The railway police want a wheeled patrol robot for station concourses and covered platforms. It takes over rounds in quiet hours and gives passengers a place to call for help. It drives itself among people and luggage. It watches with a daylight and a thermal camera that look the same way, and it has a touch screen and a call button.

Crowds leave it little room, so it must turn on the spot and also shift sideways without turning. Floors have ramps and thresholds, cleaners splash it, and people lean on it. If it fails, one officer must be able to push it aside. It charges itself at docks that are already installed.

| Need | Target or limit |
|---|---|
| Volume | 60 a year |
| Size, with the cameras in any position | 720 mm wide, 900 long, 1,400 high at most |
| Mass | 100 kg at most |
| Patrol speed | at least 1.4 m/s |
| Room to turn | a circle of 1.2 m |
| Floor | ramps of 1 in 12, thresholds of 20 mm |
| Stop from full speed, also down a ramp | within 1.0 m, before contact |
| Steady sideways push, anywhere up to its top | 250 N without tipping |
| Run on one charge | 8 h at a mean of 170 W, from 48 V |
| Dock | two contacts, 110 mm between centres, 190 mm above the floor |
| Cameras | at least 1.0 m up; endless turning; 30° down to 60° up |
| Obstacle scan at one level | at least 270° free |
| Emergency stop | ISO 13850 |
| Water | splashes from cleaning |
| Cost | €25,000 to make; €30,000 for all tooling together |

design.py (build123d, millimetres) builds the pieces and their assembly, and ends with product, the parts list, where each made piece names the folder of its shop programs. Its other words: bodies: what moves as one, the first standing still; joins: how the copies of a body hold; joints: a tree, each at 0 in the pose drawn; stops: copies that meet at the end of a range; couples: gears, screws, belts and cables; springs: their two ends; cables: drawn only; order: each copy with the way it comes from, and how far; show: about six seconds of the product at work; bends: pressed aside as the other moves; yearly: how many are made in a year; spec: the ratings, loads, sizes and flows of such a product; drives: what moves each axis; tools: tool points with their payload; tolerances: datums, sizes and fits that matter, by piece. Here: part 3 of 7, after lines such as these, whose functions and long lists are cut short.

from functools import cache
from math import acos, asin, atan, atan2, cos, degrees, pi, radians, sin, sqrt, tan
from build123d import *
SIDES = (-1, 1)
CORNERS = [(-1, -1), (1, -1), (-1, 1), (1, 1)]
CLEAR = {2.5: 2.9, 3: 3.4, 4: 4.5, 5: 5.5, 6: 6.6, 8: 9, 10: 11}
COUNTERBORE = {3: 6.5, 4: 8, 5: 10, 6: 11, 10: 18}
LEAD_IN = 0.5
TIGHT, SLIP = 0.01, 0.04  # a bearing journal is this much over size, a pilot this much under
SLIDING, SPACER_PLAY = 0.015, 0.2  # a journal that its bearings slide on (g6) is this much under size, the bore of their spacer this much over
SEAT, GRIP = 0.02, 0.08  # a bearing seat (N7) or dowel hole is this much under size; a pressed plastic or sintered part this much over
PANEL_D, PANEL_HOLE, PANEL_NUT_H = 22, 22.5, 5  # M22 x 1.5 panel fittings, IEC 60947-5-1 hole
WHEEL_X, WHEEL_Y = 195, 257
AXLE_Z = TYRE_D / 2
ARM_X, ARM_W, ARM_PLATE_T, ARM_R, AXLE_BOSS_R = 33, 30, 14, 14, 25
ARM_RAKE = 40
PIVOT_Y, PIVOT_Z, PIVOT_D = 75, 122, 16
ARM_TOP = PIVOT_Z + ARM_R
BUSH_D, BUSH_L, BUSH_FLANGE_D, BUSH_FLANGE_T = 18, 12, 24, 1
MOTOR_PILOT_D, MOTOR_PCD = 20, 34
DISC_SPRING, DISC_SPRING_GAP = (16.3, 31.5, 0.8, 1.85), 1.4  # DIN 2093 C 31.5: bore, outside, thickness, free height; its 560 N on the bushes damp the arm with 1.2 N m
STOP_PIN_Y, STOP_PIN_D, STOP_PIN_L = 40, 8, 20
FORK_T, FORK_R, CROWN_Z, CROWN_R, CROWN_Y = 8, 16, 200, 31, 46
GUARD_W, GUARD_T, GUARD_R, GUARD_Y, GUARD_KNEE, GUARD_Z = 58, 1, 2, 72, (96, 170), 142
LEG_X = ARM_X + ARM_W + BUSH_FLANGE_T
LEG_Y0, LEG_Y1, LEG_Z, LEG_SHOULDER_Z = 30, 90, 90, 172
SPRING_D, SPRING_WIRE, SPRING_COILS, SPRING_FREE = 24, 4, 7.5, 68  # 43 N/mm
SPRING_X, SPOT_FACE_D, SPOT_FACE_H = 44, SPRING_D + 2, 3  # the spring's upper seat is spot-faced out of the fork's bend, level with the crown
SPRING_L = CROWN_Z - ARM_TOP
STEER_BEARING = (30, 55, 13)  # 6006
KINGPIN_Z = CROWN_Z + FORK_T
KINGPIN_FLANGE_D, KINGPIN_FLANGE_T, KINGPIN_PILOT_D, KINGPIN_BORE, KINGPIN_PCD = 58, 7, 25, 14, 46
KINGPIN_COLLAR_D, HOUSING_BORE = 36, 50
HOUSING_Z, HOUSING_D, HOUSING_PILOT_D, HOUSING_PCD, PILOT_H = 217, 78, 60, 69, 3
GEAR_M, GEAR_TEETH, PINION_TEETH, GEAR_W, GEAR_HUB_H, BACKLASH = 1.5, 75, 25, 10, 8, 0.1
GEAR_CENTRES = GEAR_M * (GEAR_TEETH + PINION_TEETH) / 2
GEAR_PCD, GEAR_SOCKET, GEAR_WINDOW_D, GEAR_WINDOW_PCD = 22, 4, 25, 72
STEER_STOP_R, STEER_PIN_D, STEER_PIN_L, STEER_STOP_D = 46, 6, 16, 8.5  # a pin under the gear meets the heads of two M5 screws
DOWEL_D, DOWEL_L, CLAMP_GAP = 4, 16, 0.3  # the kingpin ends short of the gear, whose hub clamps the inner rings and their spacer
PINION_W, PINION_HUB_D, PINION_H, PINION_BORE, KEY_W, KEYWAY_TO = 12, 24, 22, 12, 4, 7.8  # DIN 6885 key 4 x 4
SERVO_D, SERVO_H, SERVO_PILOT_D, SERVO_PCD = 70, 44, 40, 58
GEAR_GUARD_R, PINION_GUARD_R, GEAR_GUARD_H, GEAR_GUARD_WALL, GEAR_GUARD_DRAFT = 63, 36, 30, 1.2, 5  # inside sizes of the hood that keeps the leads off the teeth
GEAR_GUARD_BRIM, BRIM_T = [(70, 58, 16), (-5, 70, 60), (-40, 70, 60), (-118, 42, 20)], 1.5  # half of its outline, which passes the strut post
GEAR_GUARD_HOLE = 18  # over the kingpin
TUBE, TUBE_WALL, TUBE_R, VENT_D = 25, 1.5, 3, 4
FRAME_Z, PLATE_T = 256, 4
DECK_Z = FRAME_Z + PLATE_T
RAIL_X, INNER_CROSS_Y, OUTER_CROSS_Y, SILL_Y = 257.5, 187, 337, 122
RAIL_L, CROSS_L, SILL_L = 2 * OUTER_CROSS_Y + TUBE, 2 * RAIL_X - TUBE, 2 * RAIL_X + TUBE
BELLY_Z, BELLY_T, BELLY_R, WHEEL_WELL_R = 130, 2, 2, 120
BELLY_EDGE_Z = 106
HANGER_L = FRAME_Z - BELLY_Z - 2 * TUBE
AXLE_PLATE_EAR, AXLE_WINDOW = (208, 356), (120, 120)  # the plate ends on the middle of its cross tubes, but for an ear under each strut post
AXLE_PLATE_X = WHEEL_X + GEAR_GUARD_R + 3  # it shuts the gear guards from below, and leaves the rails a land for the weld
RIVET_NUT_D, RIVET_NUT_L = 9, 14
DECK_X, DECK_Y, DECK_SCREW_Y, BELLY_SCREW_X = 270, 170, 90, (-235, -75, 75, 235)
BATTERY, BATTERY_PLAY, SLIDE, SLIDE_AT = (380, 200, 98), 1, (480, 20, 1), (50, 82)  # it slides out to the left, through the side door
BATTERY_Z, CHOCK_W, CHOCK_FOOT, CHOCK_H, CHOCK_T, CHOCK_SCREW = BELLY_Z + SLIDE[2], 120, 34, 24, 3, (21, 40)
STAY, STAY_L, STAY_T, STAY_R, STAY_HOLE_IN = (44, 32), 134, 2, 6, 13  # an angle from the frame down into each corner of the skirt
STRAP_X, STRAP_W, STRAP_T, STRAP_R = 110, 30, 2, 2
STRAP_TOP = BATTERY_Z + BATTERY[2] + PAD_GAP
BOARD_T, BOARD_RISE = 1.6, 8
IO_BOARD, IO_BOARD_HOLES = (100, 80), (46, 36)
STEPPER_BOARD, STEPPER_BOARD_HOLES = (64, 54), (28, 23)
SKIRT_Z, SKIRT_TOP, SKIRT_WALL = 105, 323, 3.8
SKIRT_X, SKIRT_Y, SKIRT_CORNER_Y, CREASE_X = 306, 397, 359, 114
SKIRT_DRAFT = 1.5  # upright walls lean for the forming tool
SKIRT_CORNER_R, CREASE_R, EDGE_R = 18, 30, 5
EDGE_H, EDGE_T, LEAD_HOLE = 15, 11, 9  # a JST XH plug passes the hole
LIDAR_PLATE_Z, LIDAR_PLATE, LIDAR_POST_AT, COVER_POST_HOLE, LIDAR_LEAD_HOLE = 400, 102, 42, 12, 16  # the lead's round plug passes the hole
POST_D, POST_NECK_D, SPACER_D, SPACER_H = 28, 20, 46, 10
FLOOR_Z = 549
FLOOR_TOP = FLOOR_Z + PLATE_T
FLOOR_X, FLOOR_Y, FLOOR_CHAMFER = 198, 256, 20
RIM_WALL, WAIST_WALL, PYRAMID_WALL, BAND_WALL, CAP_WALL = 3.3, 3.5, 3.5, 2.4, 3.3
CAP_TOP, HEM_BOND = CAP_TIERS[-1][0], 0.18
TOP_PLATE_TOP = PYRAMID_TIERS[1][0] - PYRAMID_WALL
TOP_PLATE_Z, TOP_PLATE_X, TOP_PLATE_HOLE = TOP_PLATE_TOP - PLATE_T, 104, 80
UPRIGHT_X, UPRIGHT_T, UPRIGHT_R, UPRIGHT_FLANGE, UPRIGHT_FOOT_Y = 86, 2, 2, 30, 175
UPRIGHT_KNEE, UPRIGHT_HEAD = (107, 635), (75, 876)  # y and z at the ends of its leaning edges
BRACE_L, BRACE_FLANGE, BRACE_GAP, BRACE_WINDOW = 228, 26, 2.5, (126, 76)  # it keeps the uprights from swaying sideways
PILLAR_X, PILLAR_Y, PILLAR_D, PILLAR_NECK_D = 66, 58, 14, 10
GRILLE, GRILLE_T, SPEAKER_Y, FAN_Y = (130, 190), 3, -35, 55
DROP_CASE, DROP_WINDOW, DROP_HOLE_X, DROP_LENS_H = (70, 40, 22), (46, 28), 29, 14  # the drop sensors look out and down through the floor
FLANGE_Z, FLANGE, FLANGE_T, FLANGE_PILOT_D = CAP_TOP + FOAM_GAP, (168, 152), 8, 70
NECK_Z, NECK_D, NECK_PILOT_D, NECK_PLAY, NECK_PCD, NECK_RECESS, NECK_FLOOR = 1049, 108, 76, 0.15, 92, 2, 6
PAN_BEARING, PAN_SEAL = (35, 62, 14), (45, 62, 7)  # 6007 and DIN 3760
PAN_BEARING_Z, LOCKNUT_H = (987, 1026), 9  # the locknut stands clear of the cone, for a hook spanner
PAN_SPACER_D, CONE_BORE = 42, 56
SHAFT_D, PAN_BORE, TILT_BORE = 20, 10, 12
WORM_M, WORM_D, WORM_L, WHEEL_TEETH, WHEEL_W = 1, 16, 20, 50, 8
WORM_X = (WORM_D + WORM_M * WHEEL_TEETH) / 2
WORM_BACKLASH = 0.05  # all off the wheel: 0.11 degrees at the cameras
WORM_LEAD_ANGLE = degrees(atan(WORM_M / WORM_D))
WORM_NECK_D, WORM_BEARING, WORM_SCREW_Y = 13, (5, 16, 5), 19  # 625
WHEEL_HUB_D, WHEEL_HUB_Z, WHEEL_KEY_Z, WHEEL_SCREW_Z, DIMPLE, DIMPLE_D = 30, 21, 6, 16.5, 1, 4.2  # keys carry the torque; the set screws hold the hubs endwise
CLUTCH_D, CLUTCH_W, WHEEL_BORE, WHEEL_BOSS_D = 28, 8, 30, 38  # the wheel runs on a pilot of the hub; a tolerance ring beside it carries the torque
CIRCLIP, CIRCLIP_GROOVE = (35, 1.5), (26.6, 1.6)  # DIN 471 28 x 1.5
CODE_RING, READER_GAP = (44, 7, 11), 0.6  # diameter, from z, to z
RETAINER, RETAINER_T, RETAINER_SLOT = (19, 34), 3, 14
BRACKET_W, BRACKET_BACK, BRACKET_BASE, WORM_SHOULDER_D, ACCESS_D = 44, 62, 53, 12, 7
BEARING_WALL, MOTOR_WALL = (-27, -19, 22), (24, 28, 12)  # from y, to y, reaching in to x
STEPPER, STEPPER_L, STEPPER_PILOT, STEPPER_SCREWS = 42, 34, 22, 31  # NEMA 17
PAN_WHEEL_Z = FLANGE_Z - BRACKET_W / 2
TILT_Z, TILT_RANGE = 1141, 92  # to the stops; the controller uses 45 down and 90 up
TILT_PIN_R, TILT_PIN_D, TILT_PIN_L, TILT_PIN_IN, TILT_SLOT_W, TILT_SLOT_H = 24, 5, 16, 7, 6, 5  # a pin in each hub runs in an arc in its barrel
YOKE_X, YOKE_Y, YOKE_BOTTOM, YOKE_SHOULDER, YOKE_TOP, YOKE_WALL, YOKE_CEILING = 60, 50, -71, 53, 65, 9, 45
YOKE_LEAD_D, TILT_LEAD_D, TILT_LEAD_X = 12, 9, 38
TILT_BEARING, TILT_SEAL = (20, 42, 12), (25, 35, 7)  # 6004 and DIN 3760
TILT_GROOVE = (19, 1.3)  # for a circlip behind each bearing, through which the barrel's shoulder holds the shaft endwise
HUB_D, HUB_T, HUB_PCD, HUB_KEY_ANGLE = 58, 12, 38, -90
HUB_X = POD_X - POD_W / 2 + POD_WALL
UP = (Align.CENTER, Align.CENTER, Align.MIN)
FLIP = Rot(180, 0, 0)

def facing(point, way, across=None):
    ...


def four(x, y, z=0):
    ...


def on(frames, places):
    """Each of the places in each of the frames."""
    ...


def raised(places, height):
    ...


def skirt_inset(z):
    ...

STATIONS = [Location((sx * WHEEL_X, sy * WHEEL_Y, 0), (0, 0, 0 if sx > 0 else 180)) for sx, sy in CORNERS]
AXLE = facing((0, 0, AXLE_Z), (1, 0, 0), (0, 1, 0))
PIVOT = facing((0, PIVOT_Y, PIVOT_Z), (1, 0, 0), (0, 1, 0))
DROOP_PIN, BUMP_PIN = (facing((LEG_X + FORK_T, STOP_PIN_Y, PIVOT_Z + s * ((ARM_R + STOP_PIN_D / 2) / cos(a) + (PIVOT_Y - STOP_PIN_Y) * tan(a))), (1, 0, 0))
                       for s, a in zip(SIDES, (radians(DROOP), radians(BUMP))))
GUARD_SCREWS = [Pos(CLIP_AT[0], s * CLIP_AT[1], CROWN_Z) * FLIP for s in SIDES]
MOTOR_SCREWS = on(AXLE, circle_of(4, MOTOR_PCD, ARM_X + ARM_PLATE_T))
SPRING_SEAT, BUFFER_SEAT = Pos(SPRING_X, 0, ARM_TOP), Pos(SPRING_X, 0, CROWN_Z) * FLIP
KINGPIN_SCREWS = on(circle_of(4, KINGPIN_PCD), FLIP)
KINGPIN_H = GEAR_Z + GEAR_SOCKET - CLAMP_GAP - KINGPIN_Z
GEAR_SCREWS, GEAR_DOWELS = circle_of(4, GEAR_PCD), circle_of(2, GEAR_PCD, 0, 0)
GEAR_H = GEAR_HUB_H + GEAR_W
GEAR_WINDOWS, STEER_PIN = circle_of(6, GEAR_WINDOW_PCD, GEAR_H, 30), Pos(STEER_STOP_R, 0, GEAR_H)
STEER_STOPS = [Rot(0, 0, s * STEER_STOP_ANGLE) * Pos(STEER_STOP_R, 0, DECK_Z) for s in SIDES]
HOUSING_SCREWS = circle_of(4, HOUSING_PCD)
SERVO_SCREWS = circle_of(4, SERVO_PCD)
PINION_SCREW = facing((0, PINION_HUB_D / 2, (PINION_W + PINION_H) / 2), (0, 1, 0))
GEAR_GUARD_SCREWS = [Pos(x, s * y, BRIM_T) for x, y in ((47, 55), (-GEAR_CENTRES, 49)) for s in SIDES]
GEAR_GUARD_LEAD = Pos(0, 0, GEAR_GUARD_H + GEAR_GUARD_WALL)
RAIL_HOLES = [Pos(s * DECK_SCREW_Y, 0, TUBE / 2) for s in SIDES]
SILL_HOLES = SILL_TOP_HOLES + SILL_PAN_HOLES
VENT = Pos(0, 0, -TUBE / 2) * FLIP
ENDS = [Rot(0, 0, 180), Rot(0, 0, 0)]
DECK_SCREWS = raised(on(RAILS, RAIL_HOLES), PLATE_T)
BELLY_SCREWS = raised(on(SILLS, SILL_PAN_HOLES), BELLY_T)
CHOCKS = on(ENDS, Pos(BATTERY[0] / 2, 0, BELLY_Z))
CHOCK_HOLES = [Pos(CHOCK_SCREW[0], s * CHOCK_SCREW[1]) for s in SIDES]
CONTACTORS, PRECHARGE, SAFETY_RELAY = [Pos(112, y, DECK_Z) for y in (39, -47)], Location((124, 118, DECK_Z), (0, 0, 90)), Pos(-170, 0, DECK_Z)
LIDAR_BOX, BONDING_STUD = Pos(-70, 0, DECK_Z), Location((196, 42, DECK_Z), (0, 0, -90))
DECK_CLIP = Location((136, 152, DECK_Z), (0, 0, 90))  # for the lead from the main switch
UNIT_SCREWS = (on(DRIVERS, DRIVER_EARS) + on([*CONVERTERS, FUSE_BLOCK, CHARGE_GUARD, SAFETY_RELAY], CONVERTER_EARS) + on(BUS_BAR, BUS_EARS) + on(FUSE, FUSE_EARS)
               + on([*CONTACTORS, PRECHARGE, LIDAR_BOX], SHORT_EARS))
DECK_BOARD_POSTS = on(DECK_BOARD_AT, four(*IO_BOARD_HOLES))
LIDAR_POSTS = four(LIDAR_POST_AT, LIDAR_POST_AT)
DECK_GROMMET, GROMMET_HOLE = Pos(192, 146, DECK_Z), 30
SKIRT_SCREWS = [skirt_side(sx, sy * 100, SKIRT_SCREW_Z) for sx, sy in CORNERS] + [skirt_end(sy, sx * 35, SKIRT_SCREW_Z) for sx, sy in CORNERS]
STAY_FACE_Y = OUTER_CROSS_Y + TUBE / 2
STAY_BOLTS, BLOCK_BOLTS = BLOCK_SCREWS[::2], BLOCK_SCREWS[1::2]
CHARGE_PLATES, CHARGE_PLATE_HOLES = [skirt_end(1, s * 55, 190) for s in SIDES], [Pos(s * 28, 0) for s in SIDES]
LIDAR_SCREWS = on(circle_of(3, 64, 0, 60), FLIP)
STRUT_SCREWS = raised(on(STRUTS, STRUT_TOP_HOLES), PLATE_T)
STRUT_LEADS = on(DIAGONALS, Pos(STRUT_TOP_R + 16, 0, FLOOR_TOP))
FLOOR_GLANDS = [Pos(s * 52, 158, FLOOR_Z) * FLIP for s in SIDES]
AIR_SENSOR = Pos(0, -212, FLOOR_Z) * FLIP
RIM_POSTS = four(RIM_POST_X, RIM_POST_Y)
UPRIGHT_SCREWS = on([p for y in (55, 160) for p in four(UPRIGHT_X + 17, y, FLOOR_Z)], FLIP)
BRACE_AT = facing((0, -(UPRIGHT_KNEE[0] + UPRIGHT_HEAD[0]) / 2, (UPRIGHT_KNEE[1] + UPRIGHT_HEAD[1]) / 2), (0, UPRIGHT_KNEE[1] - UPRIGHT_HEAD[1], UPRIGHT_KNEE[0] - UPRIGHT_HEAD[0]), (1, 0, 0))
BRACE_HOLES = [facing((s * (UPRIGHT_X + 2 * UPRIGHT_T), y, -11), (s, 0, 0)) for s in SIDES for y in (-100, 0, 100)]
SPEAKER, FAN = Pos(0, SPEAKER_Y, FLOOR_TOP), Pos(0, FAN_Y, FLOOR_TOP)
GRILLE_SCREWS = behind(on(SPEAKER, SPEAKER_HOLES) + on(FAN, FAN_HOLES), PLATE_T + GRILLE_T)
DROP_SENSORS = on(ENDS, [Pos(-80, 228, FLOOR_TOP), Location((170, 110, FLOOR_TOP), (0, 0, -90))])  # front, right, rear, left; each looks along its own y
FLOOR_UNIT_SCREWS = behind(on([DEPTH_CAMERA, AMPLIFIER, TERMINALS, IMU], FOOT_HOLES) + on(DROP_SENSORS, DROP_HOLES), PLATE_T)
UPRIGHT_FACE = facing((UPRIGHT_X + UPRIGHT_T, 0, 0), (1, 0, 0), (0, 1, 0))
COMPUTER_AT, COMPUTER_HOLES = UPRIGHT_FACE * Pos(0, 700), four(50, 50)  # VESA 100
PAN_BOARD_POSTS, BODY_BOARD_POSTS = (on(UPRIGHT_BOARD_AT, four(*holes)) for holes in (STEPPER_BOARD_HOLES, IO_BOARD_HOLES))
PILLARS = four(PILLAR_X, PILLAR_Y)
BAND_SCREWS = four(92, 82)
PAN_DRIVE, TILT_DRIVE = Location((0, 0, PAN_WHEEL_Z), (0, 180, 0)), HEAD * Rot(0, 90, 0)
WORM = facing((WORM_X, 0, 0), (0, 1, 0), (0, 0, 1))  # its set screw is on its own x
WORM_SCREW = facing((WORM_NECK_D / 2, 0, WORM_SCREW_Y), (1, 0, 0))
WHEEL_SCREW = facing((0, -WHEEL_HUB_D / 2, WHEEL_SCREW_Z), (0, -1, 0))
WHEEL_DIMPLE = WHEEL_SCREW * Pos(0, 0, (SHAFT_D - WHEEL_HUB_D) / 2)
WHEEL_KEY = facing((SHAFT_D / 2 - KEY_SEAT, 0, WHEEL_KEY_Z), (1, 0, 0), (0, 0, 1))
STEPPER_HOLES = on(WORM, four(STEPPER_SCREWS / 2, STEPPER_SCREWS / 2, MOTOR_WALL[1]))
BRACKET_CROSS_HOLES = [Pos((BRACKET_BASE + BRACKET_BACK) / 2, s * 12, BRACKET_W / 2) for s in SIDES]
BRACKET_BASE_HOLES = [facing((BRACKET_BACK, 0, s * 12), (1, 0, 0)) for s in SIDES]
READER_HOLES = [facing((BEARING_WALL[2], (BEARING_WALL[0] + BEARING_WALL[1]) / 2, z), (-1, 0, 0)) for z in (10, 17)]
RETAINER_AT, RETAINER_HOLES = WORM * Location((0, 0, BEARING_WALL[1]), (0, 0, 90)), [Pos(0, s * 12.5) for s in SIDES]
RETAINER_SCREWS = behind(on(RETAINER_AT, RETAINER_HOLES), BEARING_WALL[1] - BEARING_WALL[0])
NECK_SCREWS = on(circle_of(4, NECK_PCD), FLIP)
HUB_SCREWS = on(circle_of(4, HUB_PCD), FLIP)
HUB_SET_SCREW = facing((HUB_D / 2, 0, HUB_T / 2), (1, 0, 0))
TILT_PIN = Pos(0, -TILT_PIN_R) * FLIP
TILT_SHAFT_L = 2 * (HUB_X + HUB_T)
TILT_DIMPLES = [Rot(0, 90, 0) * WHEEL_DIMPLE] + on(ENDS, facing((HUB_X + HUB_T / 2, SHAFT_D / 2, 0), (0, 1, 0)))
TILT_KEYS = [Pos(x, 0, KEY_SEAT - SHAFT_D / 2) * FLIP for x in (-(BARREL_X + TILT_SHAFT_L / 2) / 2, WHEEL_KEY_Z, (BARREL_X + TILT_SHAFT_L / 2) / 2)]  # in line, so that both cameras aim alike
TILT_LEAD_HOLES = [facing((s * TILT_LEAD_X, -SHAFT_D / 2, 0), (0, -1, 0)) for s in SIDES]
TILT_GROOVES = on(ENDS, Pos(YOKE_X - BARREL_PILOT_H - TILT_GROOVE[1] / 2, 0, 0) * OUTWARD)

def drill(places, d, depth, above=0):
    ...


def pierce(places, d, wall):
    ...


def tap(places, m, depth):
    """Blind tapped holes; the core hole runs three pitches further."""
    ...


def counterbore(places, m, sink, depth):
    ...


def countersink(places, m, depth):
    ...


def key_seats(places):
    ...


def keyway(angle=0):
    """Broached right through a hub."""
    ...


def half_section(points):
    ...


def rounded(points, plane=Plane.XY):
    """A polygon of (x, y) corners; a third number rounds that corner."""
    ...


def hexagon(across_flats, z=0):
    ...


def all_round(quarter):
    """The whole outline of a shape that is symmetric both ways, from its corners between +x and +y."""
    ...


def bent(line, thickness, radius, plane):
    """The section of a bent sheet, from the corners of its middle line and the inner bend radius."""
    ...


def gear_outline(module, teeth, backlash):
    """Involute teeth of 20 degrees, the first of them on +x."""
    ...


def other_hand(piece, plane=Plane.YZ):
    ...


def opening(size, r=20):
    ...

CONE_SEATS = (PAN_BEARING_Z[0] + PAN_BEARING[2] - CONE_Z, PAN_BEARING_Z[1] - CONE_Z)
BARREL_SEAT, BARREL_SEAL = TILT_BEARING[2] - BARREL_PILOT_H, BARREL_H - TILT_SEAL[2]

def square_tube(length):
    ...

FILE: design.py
def make_side_rail():
    with BuildPart() as rail:
        add(square_tube(RAIL_L))
        pierce(RAIL_HOLES, RIVET_NUT_D, TUBE_WALL)
    return rail.part


def make_cross_tube():
    with BuildPart() as tube:
        add(square_tube(CROSS_L))
        pierce([VENT], VENT_D, TUBE_WALL)
    return tube.part


def make_hanger():
    with BuildPart() as hanger:
        add(square_tube(HANGER_L))
        pierce([VENT], VENT_D, TUBE_WALL)
    return hanger.part


def make_sill():
    with BuildPart() as sill:
        add(square_tube(SILL_L))
        pierce(SILL_HOLES, RIVET_NUT_D, TUBE_WALL)
    return sill.part


STAY_HOLE_Y = abs(STAY_BOLTS[0].position.Y) - STAY_FACE_Y - STAY_T
STAY_HOLES = [facing((0, STAY_HOLE_Y, s * (STAY_L / 2 - STAY_HOLE_IN)), (1, 0, 0)) for s in SIDES]  # at both ends, so that left and right are one piece
STAYS = [facing((bolt * Pos(0, 0, -SKIRT_WALL)).position, Plane(bolt).z_dir.cross(Vector(0, sy, 0)), Plane(bolt).z_dir) * Pos(0, -STAY_HOLE_Y, sx * sy * (STAY_L / 2 - STAY_HOLE_IN))
         for bolt, (sx, sy) in zip(STAY_BOLTS, CORNERS)]


def make_corner_stay():
    with BuildPart() as stay:
        extrude(bent([(-STAY[0], -STAY_T / 2), (-STAY_T / 2, -STAY_T / 2), (-STAY_T / 2, -STAY[1])], STAY_T, STAY_R, Plane.XY), amount=STAY_L / 2, both=True)
        drill(STAY_HOLES, CLEAR[4], STAY_T)
    return stay.part


HOUSING_SEATS = [Pos(s * WHEEL_X, WHEEL_Y, PLATE_T) for s in SIDES]
SERVO_SEATS = [Pos(s * (WHEEL_X - GEAR_CENTRES), WHEEL_Y, PLATE_T) for s in SIDES]
AXLE_MIDDLE = Pos(0, (INNER_CROSS_Y + OUTER_CROSS_Y) / 2)
FIXTURE_HOLES = on(AXLE_MIDDLE, four(140, 50, PLATE_T))  # for the mill
GEAR_GUARD_HOLES = on(raised(STATIONS[2:], PLATE_T - BRIM_T), GEAR_GUARD_SCREWS)
STEER_STOP_HOLES = on(Pos(0, 0, -FRAME_Z), on(STATIONS[2:], STEER_STOPS))


def make_axle_plate():
    x, y = AXLE_PLATE_EAR
    half = [(AXLE_PLATE_X, INNER_CROSS_Y, 8), (AXLE_PLATE_X, y, 16), (x, y, 16), (x + OUTER_CROSS_Y - y, OUTER_CROSS_Y, 16)]
    with BuildPart() as plate:
        with BuildSketch():
            add(rounded(half + [(-x, y, r) for x, y, r in reversed(half)]))
            with Locations(AXLE_MIDDLE):
                RectangleRounded(*AXLE_WINDOW, 20, mode=Mode.SUBTRACT)
        extrude(amount=PLATE_T)
        drill(HOUSING_SEATS, HOUSING_PILOT_D, PLATE_T)
        drill(SERVO_SEATS, SERVO_PILOT_D, PLATE_T)
        drill(on(HOUSING_SEATS, HOUSING_SCREWS), CLEAR[5], PLATE_T)
        drill(on(SERVO_SEATS, SERVO_SCREWS), CLEAR[4], PLATE_T)
        drill(FIXTURE_HOLES, CLEAR[5], PLATE_T)
        drill(GEAR_GUARD_HOLES, 4, PLATE_T)
        drill(STEER_STOP_HOLES, 5, PLATE_T)
    return plate.part


POST_H, POST_THREAD, POST_POCKET = SKIRT_TOP - DECK_Z, 23, (20, 37)  # the pocket lightens it, and breathes through the tapped hole
POST = [(0, 0), (POST_D, 0, 1), (POST_D, POST_H - SKIRT_WALL), (POST_NECK_D, POST_H - SKIRT_WALL), (POST_NECK_D, POST_H, LEAD_IN), (0, POST_H)]


def make_strut_post():
    with BuildPart() as post:
        revolve(half_section(POST), Axis.Z)
        tap([Pos(0, 0, POST_H)], 10, POST_THREAD)
        drill([FLIP], *POST_POCKET)
    return post.part


CLINCH_HOLE = {4: 5.4, 5: 6.4}
STANDOFF_D, STUD_D, BONDING_D, STUD_L = 4.2, 4, 6, 20


def make_belly_pan():
    def section(reach, plane):
        inside = lambda z: reach - skirt_inset(z) - (SKIRT_WALL + BELLY_T / 2) / cos(radians(SKIRT_DRAFT))
        half = [(inside(BELLY_Z - BELLY_T / 2), BELLY_Z - BELLY_T / 2), (inside(BELLY_EDGE_Z), BELLY_EDGE_Z)]
        return bent([(-x, z) for x, z in reversed(half)] + half, BELLY_T, BELLY_R, plane)

    with BuildPart() as pan:
        extrude(section(SKIRT_X, Plane.XZ), amount=WHEEL_Y - WHEEL_WELL_R, both=True)
        extrude(section(SKIRT_Y, Plane.YZ), amount=WHEEL_X - WHEEL_WELL_R, both=True)
        fillet(pan.edges().filter_by(Axis.Z), WHEEL_WELL_R)
        drill(BELLY_SCREWS, CLEAR[6], BELLY_T)
        drill(on(CHOCKS, CHOCK_HOLES), CLINCH_HOLE[5], BELLY_T)
        pierce(raised(SKIRT_SCREWS, -SKIRT_WALL), CLEAR[4], BELLY_T)
    return pan.part


def make_battery_chock():
    """An angle that holds one end of the battery."""
    with BuildPart() as chock:
        extrude(bent([(CHOCK_FOOT, CHOCK_T / 2), (CHOCK_T / 2, CHOCK_T / 2), (CHOCK_T / 2, CHOCK_H)], CHOCK_T, CHOCK_T, Plane.XZ), amount=CHOCK_W / 2, both=True)
        drill(raised(CHOCK_HOLES, CHOCK_T), CLEAR[5], CHOCK_T)
    return chock.part

def make_battery_strap():
    foot, leg, top = BELLY_Z + TUBE + STRAP_T / 2, BATTERY[1] / 2 + BATTERY_PLAY + STRAP_T / 2, STRAP_TOP + STRAP_T / 2
    half = [(leg, top), (leg, foot), (SILL_Y + TUBE / 2, foot)]
    with BuildPart() as strap:
        extrude(bent([(-y, z) for y, z in reversed(half)] + half, STRAP_T, STRAP_R, Plane.YZ), amount=STRAP_W / 2, both=True)
        drill([Pos(0, s * SILL_Y, foot + STRAP_T / 2) for s in SIDES], CLEAR[6], STRAP_T)
    return strap.part


ON_DECK = Pos(0, 0, -FRAME_Z)
DECK_WINDOW = (130, 50)  # for lightness; the safety relay covers it


def make_deck_plate():
    with BuildPart() as plate:
        with BuildSketch():
            RectangleRounded(2 * DECK_X, 2 * DECK_Y, 10)
        extrude(amount=PLATE_T)
        drill(on(ON_DECK, DECK_SCREWS) + raised(LIDAR_POSTS, PLATE_T), CLEAR[6], PLATE_T)
        extrude(ON_DECK * SAFETY_RELAY * opening(DECK_WINDOW, 10), amount=-PLATE_T, mode=Mode.SUBTRACT)
        drill(on(ON_DECK, UNIT_SCREWS + [DECK_CLIP]), 4, PLATE_T)
        drill(on(ON_DECK, BONDING_STUD), BONDING_D, PLATE_T)
        drill(on(ON_DECK, DECK_BOARD_POSTS), STANDOFF_D, PLATE_T)
        drill(on(ON_DECK, DECK_GROMMET), GROMMET_HOLE, PLATE_T)
    return plate.part


def make_lidar_plate():
    with BuildPart() as plate:
        extrude(opening((LIDAR_PLATE, LIDAR_PLATE), 9), amount=PLATE_T)
        drill(raised(LIDAR_POSTS, PLATE_T), CLEAR[6], PLATE_T)
        countersink(LIDAR_SCREWS, 4, PLATE_T)
    return plate.part


CHARGE_PLATE_T = 2


def make_charge_plate():
    with BuildPart() as plate:
        extrude(opening((84, 30), 8), amount=CHARGE_PLATE_T)
        drill(raised(CHARGE_PLATE_HOLES, CHARGE_PLATE_T), STUD_D, CHARGE_PLATE_T)
    return plate.part


def bare_board(size, holes):
    with BuildPart() as board:
        extrude(opening(size, 2), amount=BOARD_T)
        drill(four(*holes, BOARD_T), 3.2, BOARD_T)
    return board.part


def make_io_board():
    return bare_board(IO_BOARD, IO_BOARD_HOLES)


def make_stepper_board():
    return bare_board(STEPPER_BOARD, STEPPER_BOARD_HOLES)


# ---- Corner module above the skirt's edge

FORK_PILOT, FORK_PIVOT = Pos(0, 0, KINGPIN_Z), PIVOT * Pos(0, 0, LEG_X + FORK_T)
PIN_THREAD, PIN_HOLE = 10, 10.03  # an oversize reamer lets the M10 pass


@cache
def bent_fork():
    """The bend runs across the whole width of the crown, so that a kerb's blow meets no notch."""
    bend, middle_x, middle_z = LEG_X - FORK_R, LEG_X + FORK_T / 2, CROWN_Z + FORK_T / 2
    half = [(LEG_X + FORK_T, CROWN_Y), (-CROWN_R + 10, CROWN_Y, 12), (-CROWN_R, 12, 30)]
    crown = half + [(x, -y, *r) for x, y, *r in reversed(half)]
    leg = [(-CROWN_Y, KINGPIN_Z), (-CROWN_Y, LEG_SHOULDER_Z, 20), (LEG_Y0, LEG_Z, 12), (PIVOT_Y - 20, LEG_Z, 20), (LEG_Y1, PIVOT_Z - 12, 14), (LEG_Y1, PIVOT_Z + 10, 14),
           (CROWN_Y, LEG_SHOULDER_Z, 25), (CROWN_Y, KINGPIN_Z)]
    with BuildPart() as fork:
        extrude(bent([(bend - 2, middle_z), (middle_x, middle_z), (middle_x, LEG_Z)], FORK_T, FORK_R, Plane.XZ), amount=LEG_Y1, both=True)
        extrude(rounded(leg, Plane.YZ), amount=2 * LEG_X, mode=Mode.INTERSECT)
        with BuildSketch(Plane.XY.offset(CROWN_Z)):
            add(rounded(crown))
            split(bisect_by=Plane.YZ.offset(bend), keep=Keep.BOTTOM)
        extrude(amount=FORK_T)
        drill([FORK_PILOT], KINGPIN_PILOT_D, FORK_T)
        drill(raised(KINGPIN_SCREWS, -CROWN_Z), CLEAR[6], FORK_T)
        drill([BUFFER_SEAT], 6, FORK_T)
        drill([FORK_PIVOT], PIN_HOLE, FORK_T)
        drill([DROOP_PIN, BUMP_PIN], STOP_PIN_D - SEAT, FORK_T)
        drill(GUARD_SCREWS, 4, FORK_T)
    return fork.part


def make_fork():
    with BuildPart() as fork:
        add(bent_fork())
        drill(raised(BUFFER_SEAT, SPOT_FACE_H), SPOT_FACE_D, SPOT_FACE_H)
    return fork.part


def make_mirrored_fork():
    return other_hand(make_fork(), Plane.XZ)


def make_mudguard():
    top = CROWN_Z - GUARD_T / 2
    half = [(GUARD_Y, top), GUARD_KNEE, (GUARD_KNEE[0], GUARD_Z)]
    with BuildPart() as guard:
        extrude(bent([(-y, z) for y, z in reversed(half)] + half, GUARD_T, GUARD_R, Plane.YZ), amount=GUARD_W / 2, both=True)
        drill([Pos(0, 0, CROWN_Z)], KINGPIN_PILOT_D + 5, GUARD_T)
        drill(raised(KINGPIN_SCREWS, GUARD_T - CROWN_Z), COUNTERBORE[6], GUARD_T)
        drill(raised(GUARD_SCREWS, GUARD_T), CLEAR[4], GUARD_T)
    return guard.part


def arm_outline(beam_only=False):
    tail, nose, under = -AXLE_BOSS_R, PIVOT_Y + ARM_R, PIVOT_Z - ARM_R
    heel = AXLE_Z - AXLE_BOSS_R / tan(radians(90 - ARM_RAKE) / 2)
    web = [(tail, under, 4)] if beam_only else [(tail, heel, AXLE_BOSS_R), (tail + (under - heel) / tan(radians(ARM_RAKE)), under, 12)]
    return rounded(web + [(nose, under, ARM_R - 1), (nose, ARM_TOP, ARM_R - 1), (tail, ARM_TOP, 4)], Plane.YZ.offset(ARM_X))


@cache
def make_swing_arm():
    with BuildPart() as arm:
        extrude(arm_outline(), amount=ARM_PLATE_T)
        extrude(arm_outline(beam_only=True), amount=ARM_W)
        drill(raised(PIVOT, ARM_X + ARM_W), BUSH_D, ARM_W)
        drill(raised(AXLE, ARM_X + ARM_PLATE_T), MOTOR_PILOT_D, ARM_PLATE_T)
        counterbore(MOTOR_SCREWS, 5, 5, ARM_PLATE_T)
        tap([SPRING_SEAT], 6, 9)
    return arm.part


def make_mirrored_swing_arm():
    return other_hand(make_swing_arm(), Plane.XZ)


PIN_GRIP = ARM_W + 2 * BUSH_FLANGE_T + DISC_SPRING_GAP
PIN_HEAD_D, PIN_HEAD_T, PIN_STUB, PIN_KEY, PIN_SOCKET = 32, 2.5, 22, 8, 6
PIN = [(0, -PIN_GRIP - PIN_HEAD_T), (PIN_HEAD_D, -PIN_GRIP - PIN_HEAD_T, LEAD_IN), (PIN_HEAD_D, -PIN_GRIP), (PIVOT_D - SLIP, -PIN_GRIP), (PIVOT_D - SLIP, 0, 0.3),
       (PIN_THREAD, 0), (PIN_THREAD, PIN_STUB, 1), (0, PIN_STUB)]
PIN_HEAD = Pos(0, 0, -PIN_GRIP - PIN_HEAD_T) * FLIP


def make_pivot_pin():
    with BuildPart() as pin:
        revolve(half_section(PIN), Axis.Z)
        drill([PIN_HEAD], PIN_KEY, PIN_SOCKET + 2)
        extrude(PIN_HEAD * hexagon(PIN_KEY), amount=-PIN_SOCKET, mode=Mode.SUBTRACT)
    return pin.part


def make_spring():
    with BuildPart() as spring:
        Cylinder(SPRING_D / 2, SPRING_L, align=UP)
        Cylinder(SPRING_D / 2 - SPRING_WIRE, SPRING_L, align=UP, mode=Mode.SUBTRACT)
    return spring.part


KINGPIN_SEAT = HOUSING_Z - KINGPIN_Z
KINGPIN = [(KINGPIN_BORE, -PILOT_H, 1.5), (KINGPIN_PILOT_D - SLIP, -PILOT_H, LEAD_IN), (KINGPIN_PILOT_D - SLIP, 0), (KINGPIN_FLANGE_D, 0, LEAD_IN), (KINGPIN_FLANGE_D, KINGPIN_FLANGE_T, LEAD_IN),
           (KINGPIN_COLLAR_D, KINGPIN_FLANGE_T), (KINGPIN_COLLAR_D, KINGPIN_SEAT), (STEER_BEARING[0] - SLIDING, KINGPIN_SEAT), (STEER_BEARING[0] - SLIDING, KINGPIN_H, LEAD_IN),
           (KINGPIN_BORE, KINGPIN_H, LEAD_IN)]


def make_kingpin():
    with BuildPart() as kingpin:
        revolve(half_section(KINGPIN), Axis.Z)
        drill(KINGPIN_SCREWS, 6, KINGPIN_FLANGE_T)
        tap(raised(GEAR_SCREWS, KINGPIN_H), 4, 13)
        drill(raised(GEAR_DOWELS, KINGPIN_H), DOWEL_D - SEAT, DOWEL_L / 2 + 1)
    return kingpin.part


HOUSING_H = FRAME_Z - HOUSING_Z
HOUSING_SEAT = HOUSING_H + PILOT_H - STEER_BEARING[2]
HOUSING = [(STEER_BEARING[1] - SEAT, 0, LEAD_IN), (HOUSING_D, 0, 1), (HOUSING_D, HOUSING_H), (HOUSING_PILOT_D - SLIP, HOUSING_H), (HOUSING_PILOT_D - SLIP, HOUSING_H + PILOT_H, LEAD_IN),
           (STEER_BEARING[1] - SEAT, HOUSING_H + PILOT_H, LEAD_IN), (STEER_BEARING[1] - SEAT, HOUSING_SEAT), (HOUSING_BORE, HOUSING_SEAT), (HOUSING_BORE, STEER_BEARING[2]),
           (STEER_BEARING[1] - SEAT, STEER_BEARING[2])]


def make_steering_housing():
    with BuildPart() as housing:
        revolve(half_section(HOUSING), Axis.Z)
        tap(raised(HOUSING_SCREWS, HOUSING_H), 5, 12)
    return housing.part


def bearing_spacer(shaft, outside, room, length):
    """It stands between two inner rings, as long as the shoulder between the outer ones; a collar keeps it in line until the shaft comes."""
    bore, collar, middle = shaft + SPACER_PLAY, room - 1.6, length / 2
    return [(bore, 0, LEAD_IN), (outside, 0, 0.3), (outside, middle - 1), (collar, middle - 1), (collar, middle + 1), (outside, middle + 1), (outside, length, 0.3), (bore, length, LEAD_IN)]


KINGPIN_SPACER = bearing_spacer(STEER_BEARING[0], KINGPIN_COLLAR_D + 1, HOUSING_BORE, HOUSING_SEAT - STEER_BEARING[2])
PAN_SPACER = bearing_spacer(PAN_BEARING[0], PAN_SPACER_D, CONE_BORE, CONE_SEATS[1] - CONE_SEATS[0])


def make_kingpin_spacer():
    with BuildPart() as spacer:
        revolve(half_section(KINGPIN_SPACER), Axis.Z)
    return spacer.part


def make_pan_spacer():
    with BuildPart() as spacer:
        revolve(half_section(PAN_SPACER), Axis.Z)
    return spacer.part


GEAR_BLANK = [(STEER_BEARING[0], 0, LEAD_IN), (37, 0), (37, GEAR_HUB_H), (GEAR_M * (GEAR_TEETH + 2), GEAR_HUB_H), (GEAR_M * (GEAR_TEETH + 2), GEAR_H),
              (KINGPIN_BORE, GEAR_H, LEAD_IN), (KINGPIN_BORE, GEAR_SOCKET), (STEER_BEARING[0], GEAR_SOCKET)]
PINION_BLANK = [(PINION_BORE, 0, LEAD_IN), (GEAR_M * (PINION_TEETH + 2), 0), (GEAR_M * (PINION_TEETH + 2), PINION_W), (PINION_HUB_D, PINION_W), (PINION_HUB_D, PINION_H, LEAD_IN), (PINION_BORE, PINION_H, LEAD_IN)]


def toothed(blank, module, teeth, z, width, helix=0, backlash=BACKLASH):
    """A turned blank with teeth cut into its largest diameter."""
    twist = degrees(width * tan(radians(helix)) / (module * teeth / 2))
    outline = Pos(0, 0, z) * Rot(0, 0, -twist / 2) * gear_outline(module, teeth, backlash)
    with BuildPart() as wheel:
        revolve(half_section([(min(d, module * (teeth - 4)), *rest) for d, *rest in blank]), Axis.Z)
        rim = Solid.extrude_linear_with_rotation(outline, (0, 0, z), (0, 0, width), twist) if helix else Solid.extrude(outline, (0, 0, width))
        add(rim - Solid.make_cylinder(module * (teeth - 5) / 2, width, Plane.XY.offset(z)))
    return wheel.part


def make_steering_gear():
    with BuildPart() as gear:
        add(toothed(GEAR_BLANK, GEAR_M, GEAR_TEETH, GEAR_HUB_H, GEAR_W))
        drill(raised(GEAR_SCREWS, GEAR_H), CLEAR[4], GEAR_H)
        drill(raised(GEAR_DOWELS, GEAR_H), DOWEL_D + SEAT, GEAR_H)
        drill(GEAR_WINDOWS, GEAR_WINDOW_D, GEAR_W)
        drill([STEER_PIN], STEER_PIN_D - SEAT, GEAR_W)
    return gear.part


def make_steering_pinion():
    with BuildPart() as pinion:
        add(toothed(PINION_BLANK, GEAR_M, PINION_TEETH, 0, PINION_W))
        Box(KEYWAY_TO, KEY_W, PINION_H, align=(Align.MIN, Align.CENTER, Align.MIN), mode=Mode.SUBTRACT)
        drill([PINION_SCREW], 5, PINION_HUB_D / 2 - 4)
    return pinion.part


def gear_guard_body(out=0):
    """The room for a steering gear and its pinion, moved out by so much."""
    big, small = GEAR_GUARD_R + out, PINION_GUARD_R + out
    slant = asin((big - small) / GEAR_CENTRES)
    gear, pinion = ([(x - r * sin(slant), s * r * cos(slant)) for s in SIDES] for x, r in ((0, big), (-GEAR_CENTRES, small)))
    with BuildPart() as body:
        with BuildSketch():
            with BuildLine():
                ThreePointArc(gear[0], (big, 0), gear[1])
                Line(gear[1], pinion[1])
                ThreePointArc(pinion[1], (-GEAR_CENTRES - small, 0), pinion[0])
                Line(pinion[0], gear[0])
            make_face()
        extrude(amount=GEAR_GUARD_H + out, taper=GEAR_GUARD_DRAFT)
        fillet(body.edges().group_by(Axis.Z)[-1], EDGE_R + out)
    return body.part


def gear_guard_brim():
    return rounded(GEAR_GUARD_BRIM + [(x, -y, r) for x, y, r in reversed(GEAR_GUARD_BRIM)])


def make_gear_guard():
    with BuildPart() as guard:
        extrude(gear_guard_brim(), amount=BRIM_T)
        add(gear_guard_body(GEAR_GUARD_WALL))
        add(gear_guard_body(), mode=Mode.SUBTRACT)
        drill(GEAR_GUARD_SCREWS, CLEAR[4], BRIM_T)
        drill([GEAR_GUARD_LEAD], GEAR_GUARD_HOLE, GEAR_GUARD_WALL)
    return guard.part


# ---- Inside the body

ON_FLOOR = Pos(0, 0, -FLOOR_Z)


def make_body_floor():
    with BuildPart() as floor:
        with BuildSketch():
            add(rounded(all_round([(FLOOR_X, FLOOR_Y - FLOOR_CHAMFER, 5), (FLOOR_X - FLOOR_CHAMFER, FLOOR_Y, 5)])))
            with Locations((-158, 0)), GridLocations(0, 14, 1, 11):
                SlotOverall(50, 6, mode=Mode.SUBTRACT)  # air outlets
            with Locations(*on(Pos(0, 0, -FLOOR_TOP), DROP_SENSORS)):
                RectangleRounded(*DROP_WINDOW, 3, mode=Mode.SUBTRACT)
        extrude(amount=PLATE_T)
        drill(on(ON_FLOOR, STRUT_SCREWS) + raised(RIM_POSTS, PLATE_T), CLEAR[6], PLATE_T)
        drill(on(ON_FLOOR, STRUT_LEADS), LEAD_HOLE, PLATE_T)
        drill(on(ON_FLOOR, FLOOR_GLANDS + [AIR_SENSOR]), PANEL_HOLE, PLATE_T)
        drill(on(ON_FLOOR, UPRIGHT_SCREWS), CLEAR[5], PLATE_T)
        drill(on(ON_FLOOR, raised(GRILLE_SCREWS, -GRILLE_T) + FLOOR_UNIT_SCREWS), CLEAR[4], PLATE_T)
        drill(on(ON_FLOOR, SPEAKER), 86, PLATE_T)
        drill(on(ON_FLOOR, FAN), 56, PLATE_T)
    return floor.part


def make_grille():
    with BuildPart() as grille:
        with BuildSketch():
            RectangleRounded(*GRILLE, 12)
            with Locations((0, SPEAKER_Y)), GridLocations(0, 8, 1, 8):
                SlotOverall(76, 4, mode=Mode.SUBTRACT)
            with Locations((0, FAN_Y)), GridLocations(0, 8, 1, 5):
                SlotOverall(52, 4, mode=Mode.SUBTRACT)
        extrude(amount=GRILLE_T)
        drill(on(Pos(0, 0, GRILLE_T - FLOOR_Z), GRILLE_SCREWS), CLEAR[4], GRILLE_T)
    return grille.part


BRACE_SCREWS = on(BRACE_AT, BRACE_HOLES)
UPRIGHT_BRACE_HOLES = raised(BRACE_SCREWS[3:] + on(ENDS[0], BRACE_SCREWS[:3]), -UPRIGHT_T)  # at both edges, so that left and right are one piece


def make_upright():
    x, foot, head = UPRIGHT_X + UPRIGHT_T / 2, FLOOR_TOP + UPRIGHT_T / 2, TOP_PLATE_Z - UPRIGHT_T / 2
    half = [(UPRIGHT_FOOT_Y, FLOOR_Z), (UPRIGHT_FOOT_Y, foot + 25), UPRIGHT_KNEE, UPRIGHT_HEAD, (UPRIGHT_HEAD[0], TOP_PLATE_TOP)]
    with BuildPart() as upright:
        extrude(bent([(x + UPRIGHT_FLANGE, foot), (x, foot), (x, head), (x - UPRIGHT_FLANGE, head)], UPRIGHT_T, UPRIGHT_R, Plane.XZ), amount=UPRIGHT_FOOT_Y + 1, both=True)
        extrude(rounded(half + [(-y, z) for y, z in reversed(half)], Plane.YZ), amount=2 * x, mode=Mode.INTERSECT)
        drill(raised(UPRIGHT_SCREWS[1::2], -PLATE_T), CLINCH_HOLE[5], UPRIGHT_T)
        drill(raised(PILLARS[1::2], TOP_PLATE_Z), CLEAR[6], UPRIGHT_T)
        drill(on(COMPUTER_AT, COMPUTER_HOLES), CLEAR[4], UPRIGHT_T)
        drill(PAN_BOARD_POSTS + BODY_BOARD_POSTS, STANDOFF_D, UPRIGHT_T)
        drill([UPRIGHT_FACE * Pos(0, 610)], 60, UPRIGHT_T)
        drill(UPRIGHT_BRACE_HOLES, CLINCH_HOLE[4], UPRIGHT_T)
    return upright.part


def make_brace():
    x, web = UPRIGHT_X + 1.5 * UPRIGHT_T, BRACE_GAP + UPRIGHT_T / 2
    half = [(x, web), (x, web - BRACE_FLANGE)]
    with BuildPart() as brace:
        extrude(bent([(-x, z) for x, z in reversed(half)] + half, UPRIGHT_T, UPRIGHT_R, Plane.XZ), amount=BRACE_L / 2, both=True)
        with BuildSketch(), GridLocations(0, BRACE_WINDOW[1] + 26, 1, 2):
            RectangleRounded(*BRACE_WINDOW, 20)
        extrude(amount=2 * web, mode=Mode.SUBTRACT)
        drill(BRACE_HOLES, CLEAR[4], UPRIGHT_T)
    return brace.part


def make_top_plate():
    with BuildPart() as plate:
        extrude(opening((2 * TOP_PLATE_X, 2 * TOP_PLATE_X), 15), amount=PLATE_T)
        extrude(opening((TOP_PLATE_HOLE + 20, TOP_PLATE_HOLE + 40)), amount=PLATE_T, mode=Mode.SUBTRACT)
        drill(raised(PILLARS, PLATE_T), CLEAR[6], PLATE_T)
        drill(raised(BAND_SCREWS, PLATE_T), 4, PLATE_T)
    return plate.part


PILLAR_H, PILLAR_THREAD = FLANGE_Z - TOP_PLATE_TOP, 14
PILLAR_SHOULDER = CAP_TOP - CAP_WALL - TOP_PLATE_TOP
PILLAR = [(0, 0), (PILLAR_D, 0, LEAD_IN), (PILLAR_D, PILLAR_SHOULDER), (PILLAR_NECK_D, PILLAR_SHOULDER), (PILLAR_NECK_D, PILLAR_H, 0.3), (0, PILLAR_H)]


def make_head_pillar():
    with BuildPart() as pillar:
        revolve(half_section(PILLAR), Axis.Z)
        tap([FLIP, Pos(0, 0, PILLAR_H)], 6, PILLAR_THREAD)
    return pillar.part


# ---- Inside the head

PAN_SHAFT_Z = PAN_WHEEL_Z - WHEEL_HUB_Z
PAN_THREAD = (PAN_BEARING_Z[0] - LOCKNUT_H - 3 - PAN_SHAFT_Z, PAN_BEARING_Z[0] - 1 - PAN_SHAFT_Z)  # M35 x 1.5 for a KM7 locknut
PAN_RELIEF_D, PAN_RELIEF_W = 32.7, 3  # DIN 76 groove; it reaches under the bearing, so that the nut has travel to spare
PAN_SHOULDER, NECK_LOW, NECK_HIGH = PAN_BEARING_Z[1] + PAN_BEARING[2] - PAN_SHAFT_Z, NECK_Z - PAN_SHAFT_Z, TILT_Z + YOKE_BOTTOM - PAN_SHAFT_Z
PAN_LAND_D = PAN_SEAL[0] - SLIP  # the seal's lip runs on hard anodising, with which the land is within h11
PAN_SHAFT = [(PAN_BORE, 0, LEAD_IN), (SHAFT_D, 0, LEAD_IN), (SHAFT_D, PAN_THREAD[0]), (PAN_BEARING[0] - SLIDING, PAN_THREAD[0], 1),
             (PAN_BEARING[0] - SLIDING, PAN_SHOULDER), (PAN_LAND_D, PAN_SHOULDER, LEAD_IN), (PAN_LAND_D, NECK_LOW), (NECK_D, NECK_LOW, LEAD_IN), (NECK_D, NECK_HIGH, 1.5), (NECK_PILOT_D - NECK_PLAY, NECK_HIGH),
             (NECK_PILOT_D - NECK_PLAY, NECK_HIGH + 1.8, LEAD_IN), (70, NECK_HIGH + 1.8), (70, NECK_LOW + NECK_FLOOR), (PAN_BORE, NECK_LOW + NECK_FLOOR, 1.5)]
PAN_DIMPLE, PAN_KEY = on(Pos(0, 0, -PAN_SHAFT_Z) * PAN_DRIVE, [WHEEL_DIMPLE, WHEEL_KEY])
NECK_SINK = 8


def make_pan_shaft():
    with BuildPart() as shaft:
        revolve(half_section(PAN_SHAFT), Axis.Z)
        add(sleeve(PAN_RELIEF_D, PAN_SEAL[0], PAN_THREAD[1], PAN_THREAD[1] + PAN_RELIEF_W), mode=Mode.SUBTRACT)
        counterbore(raised(NECK_SCREWS, -NECK_LOW), 5, NECK_SINK, NECK_HIGH - NECK_LOW)
        drill([PAN_DIMPLE], DIMPLE_D, DIMPLE, above=1)
        key_seats([PAN_KEY])
    return shaft.part


TILT_JOURNAL = YOKE_X + BARREL_SEAT
TILT_SHAFT = [(TILT_BORE, -TILT_SHAFT_L / 2, 1), (SHAFT_D - SLIP, -TILT_SHAFT_L / 2, LEAD_IN), (SHAFT_D - SLIP, -TILT_JOURNAL - 1), (SHAFT_D + TIGHT, -TILT_JOURNAL),
              (SHAFT_D + TIGHT, TILT_JOURNAL), (SHAFT_D - SLIP, TILT_JOURNAL + 1), (SHAFT_D - SLIP, TILT_SHAFT_L / 2, LEAD_IN), (TILT_BORE, TILT_SHAFT_L / 2, 1)]


def make_tilt_shaft():
    with BuildPart() as shaft:
        revolve(Rot(0, 90, 0) * half_section(TILT_SHAFT), Axis.X)
        for groove in TILT_GROOVES:
            add(groove * sleeve(TILT_GROOVE[0], 2 * SHAFT_D, -TILT_GROOVE[1] / 2, TILT_GROOVE[1] / 2), mode=Mode.SUBTRACT)
        drill(TILT_DIMPLES, DIMPLE_D, DIMPLE, above=1)
        key_seats(TILT_KEYS)
        drill(TILT_LEAD_HOLES, TILT_LEAD_D, SHAFT_D / 2 - 2, above=1)
    return shaft.part


HUB_NOSE = TILT_JOURNAL - HUB_X
HUB = [(SHAFT_D, HUB_NOSE, LEAD_IN), (TILT_SEAL[0] - SLIP, HUB_NOSE, LEAD_IN), (TILT_SEAL[0] - SLIP, 0), (HUB_D, 0), (HUB_D, HUB_T, LEAD_IN), (SHAFT_D, HUB_T, LEAD_IN)]


def make_tilt_hub():
    with BuildPart() as hub:
        revolve(half_section(HUB), Axis.Z)
        drill(HUB_SCREWS, 3, HUB_T)
        drill([TILT_PIN], TILT_PIN_D - SEAT, HUB_T)
        drill([HUB_SET_SCREW], 4, HUB_D / 2 - 8, above=1)
        keyway(HUB_KEY_ANGLE)
    return hub.part


WORM_LEAD, WORM_TIP_D, WORM_ROOT_D = pi * WORM_M, WORM_D + 2 * WORM_M, WORM_D - 2.5 * WORM_M
WORM_GAP = WORM_LEAD / 2 - 2.5 * WORM_M * tan(radians(20))  # width of the groove at its root
WORM_PHASE = WORM_LEAD / 4  # where the groove crosses +x
WORM_SEAT, WORM_END, WORM_SOCKET = BEARING_WALL[1], MOTOR_WALL[1] - 3, 7

CLIP_Z, CLIP_GROOVE = WORM_SEAT - WORM_BEARING[2], (4, 0.8)  # DIN 6799 4
WORM_JOURNAL_D = WORM_BEARING[0] + 0.008  # the middle of m6: the bearing is pressed up to the shoulder, so that the worm has no end float
WORM_BLANK = [(0, BEARING_WALL[0]), (WORM_JOURNAL_D, BEARING_WALL[0], 0.3), (WORM_JOURNAL_D, WORM_SEAT), (7, WORM_SEAT), (7, WORM_SEAT + 2), (WORM_NECK_D, WORM_SEAT + 2), (WORM_NECK_D, -WORM_L / 2),
              (WORM_TIP_D, -WORM_L / 2, 1.5), (WORM_TIP_D, WORM_L / 2, 1.5), (WORM_NECK_D, WORM_L / 2), (WORM_NECK_D, WORM_END, LEAD_IN), (0, WORM_END)]


def make_worm():
    """Single start, right hand."""
    root, tip = WORM_ROOT_D / 2, WORM_TIP_D / 2 + 0.2
    low, high = WORM_GAP / 2, WORM_GAP / 2 + (tip - root) * tan(radians(20))
    groove = Solid.sweep(rounded([(root, -low), (tip, -high), (tip, high), (root, low)], Plane.XZ).face(), Wire([Edge.make_helix(WORM_LEAD, WORM_LEAD, root)]), is_frenet=True)
    with BuildPart() as worm:
        revolve(half_section(WORM_BLANK), Axis.Z)
        for turn in range(-4, 4):
            add(Pos(0, 0, WORM_PHASE + turn * WORM_LEAD) * groove, mode=Mode.SUBTRACT)
        revolve(half_section([(CLIP_GROOVE[0], CLIP_Z), (CLIP_GROOVE[0], CLIP_Z - CLIP_GROOVE[1]), (8, CLIP_Z - CLIP_GROOVE[1]), (8, CLIP_Z)]), Axis.Z, mode=Mode.SUBTRACT)
        drill([Pos(0, 0, WORM_END)], 5, WORM_END - WORM_SOCKET)
        drill([WORM_SCREW], 3, WORM_NECK_D / 2 - 1, above=1)
    return worm.part


WHEEL_BLANK = [(WHEEL_BORE, -CLUTCH_W, LEAD_IN), (WHEEL_BOSS_D, -CLUTCH_W, LEAD_IN), (WHEEL_BOSS_D, -WHEEL_W / 2), (WORM_M * (WHEEL_TEETH + 2), -WHEEL_W / 2),
               (WORM_M * (WHEEL_TEETH + 2), WHEEL_W / 2), (WHEEL_BORE, WHEEL_W / 2, LEAD_IN)]
WHEEL_HUB_BORE, WHEEL_HUB_END = SHAFT_D + 0.03, -CLUTCH_W - 4
WHEEL_HUB = [(WHEEL_HUB_BORE, WHEEL_HUB_END, LEAD_IN), (CLUTCH_D, WHEEL_HUB_END, LEAD_IN), (CLUTCH_D, 0), (WHEEL_BORE - SLIDING, 0, 0.3), (WHEEL_BORE - SLIDING, WHEEL_W / 2),
             (WHEEL_HUB_D + 4, WHEEL_W / 2), (WHEEL_HUB_D + 4, CODE_RING[1]), (WHEEL_HUB_D, CODE_RING[1]), (WHEEL_HUB_D, WHEEL_HUB_Z, LEAD_IN), (WHEEL_HUB_BORE, WHEEL_HUB_Z, LEAD_IN)]


def make_worm_wheel():
    with BuildPart() as wheel:
        add(toothed(WHEEL_BLANK, WORM_M, WHEEL_TEETH, -WHEEL_W / 2, WHEEL_W, WORM_LEAD_ANGLE, WORM_BACKLASH))
    return wheel.part


def make_wheel_hub():
    (root, width), z = CIRCLIP_GROOVE, -CLUTCH_W
    with BuildPart() as hub:
        revolve(half_section(WHEEL_HUB), Axis.Z)
        revolve(half_section([(root, z), (root, z - width), (WHEEL_BORE, z - width), (WHEEL_BORE, z)]), Axis.Z, mode=Mode.SUBTRACT)
        drill([WHEEL_SCREW], 4, WHEEL_HUB_D / 2 - 8, above=1)
        keyway()
    return hub.part


def make_bearing_retainer():
    """It holds the worm's bearing in its seat against the thrust."""
    with BuildPart() as retainer:
        with BuildSketch():
            with Locations((-1, 0)):
                RectangleRounded(*RETAINER, 3)
            Circle(RETAINER_SLOT / 2, mode=Mode.SUBTRACT)
            Rectangle(RETAINER[0], RETAINER_SLOT, align=(Align.MIN, Align.CENTER), mode=Mode.SUBTRACT)
        extrude(amount=RETAINER_T)
        drill(raised(RETAINER_HOLES, RETAINER_T), 3, RETAINER_T)
    return retainer.part


BRACKET_ACCESS = [p * Pos(0, 0, BEARING_WALL[1] - MOTOR_WALL[1]) for p in STEPPER_HOLES if p.position.X > WORM_X]


def make_worm_bracket():
    (y0, y1, x0), (y2, y3, x1) = BEARING_WALL, MOTOR_WALL
    side = [(x0, y0), (BRACKET_BACK, y0), (BRACKET_BACK, y3), (x1, y3), (x1, y2), (BRACKET_BASE, y2), (BRACKET_BASE, y1), (x0, y1)]
    with BuildPart() as bracket:
        extrude(rounded(side), amount=BRACKET_W / 2, both=True)
        drill(raised(WORM, y3), STEPPER_PILOT, y3 - y2)
        drill(raised(WORM, y1), WORM_BEARING[1] - TIGHT, WORM_BEARING[2])
        drill(raised(WORM, y1), WORM_SHOULDER_D, y1 - y0)
        drill(STEPPER_HOLES, CLEAR[3], y3 - y2)
        drill(BRACKET_ACCESS, ACCESS_D, y1 - y0)  # for the driver, to the motor's screws
        drill(RETAINER_SCREWS, CLEAR[3], y1 - y0)
        drill(BRACKET_CROSS_HOLES, CLEAR[4], BRACKET_W)
        drill(BRACKET_BASE_HOLES, 4, BRACKET_BACK - BRACKET_BASE)
        tap(READER_HOLES, 2.5, 6)
    return bracket.part
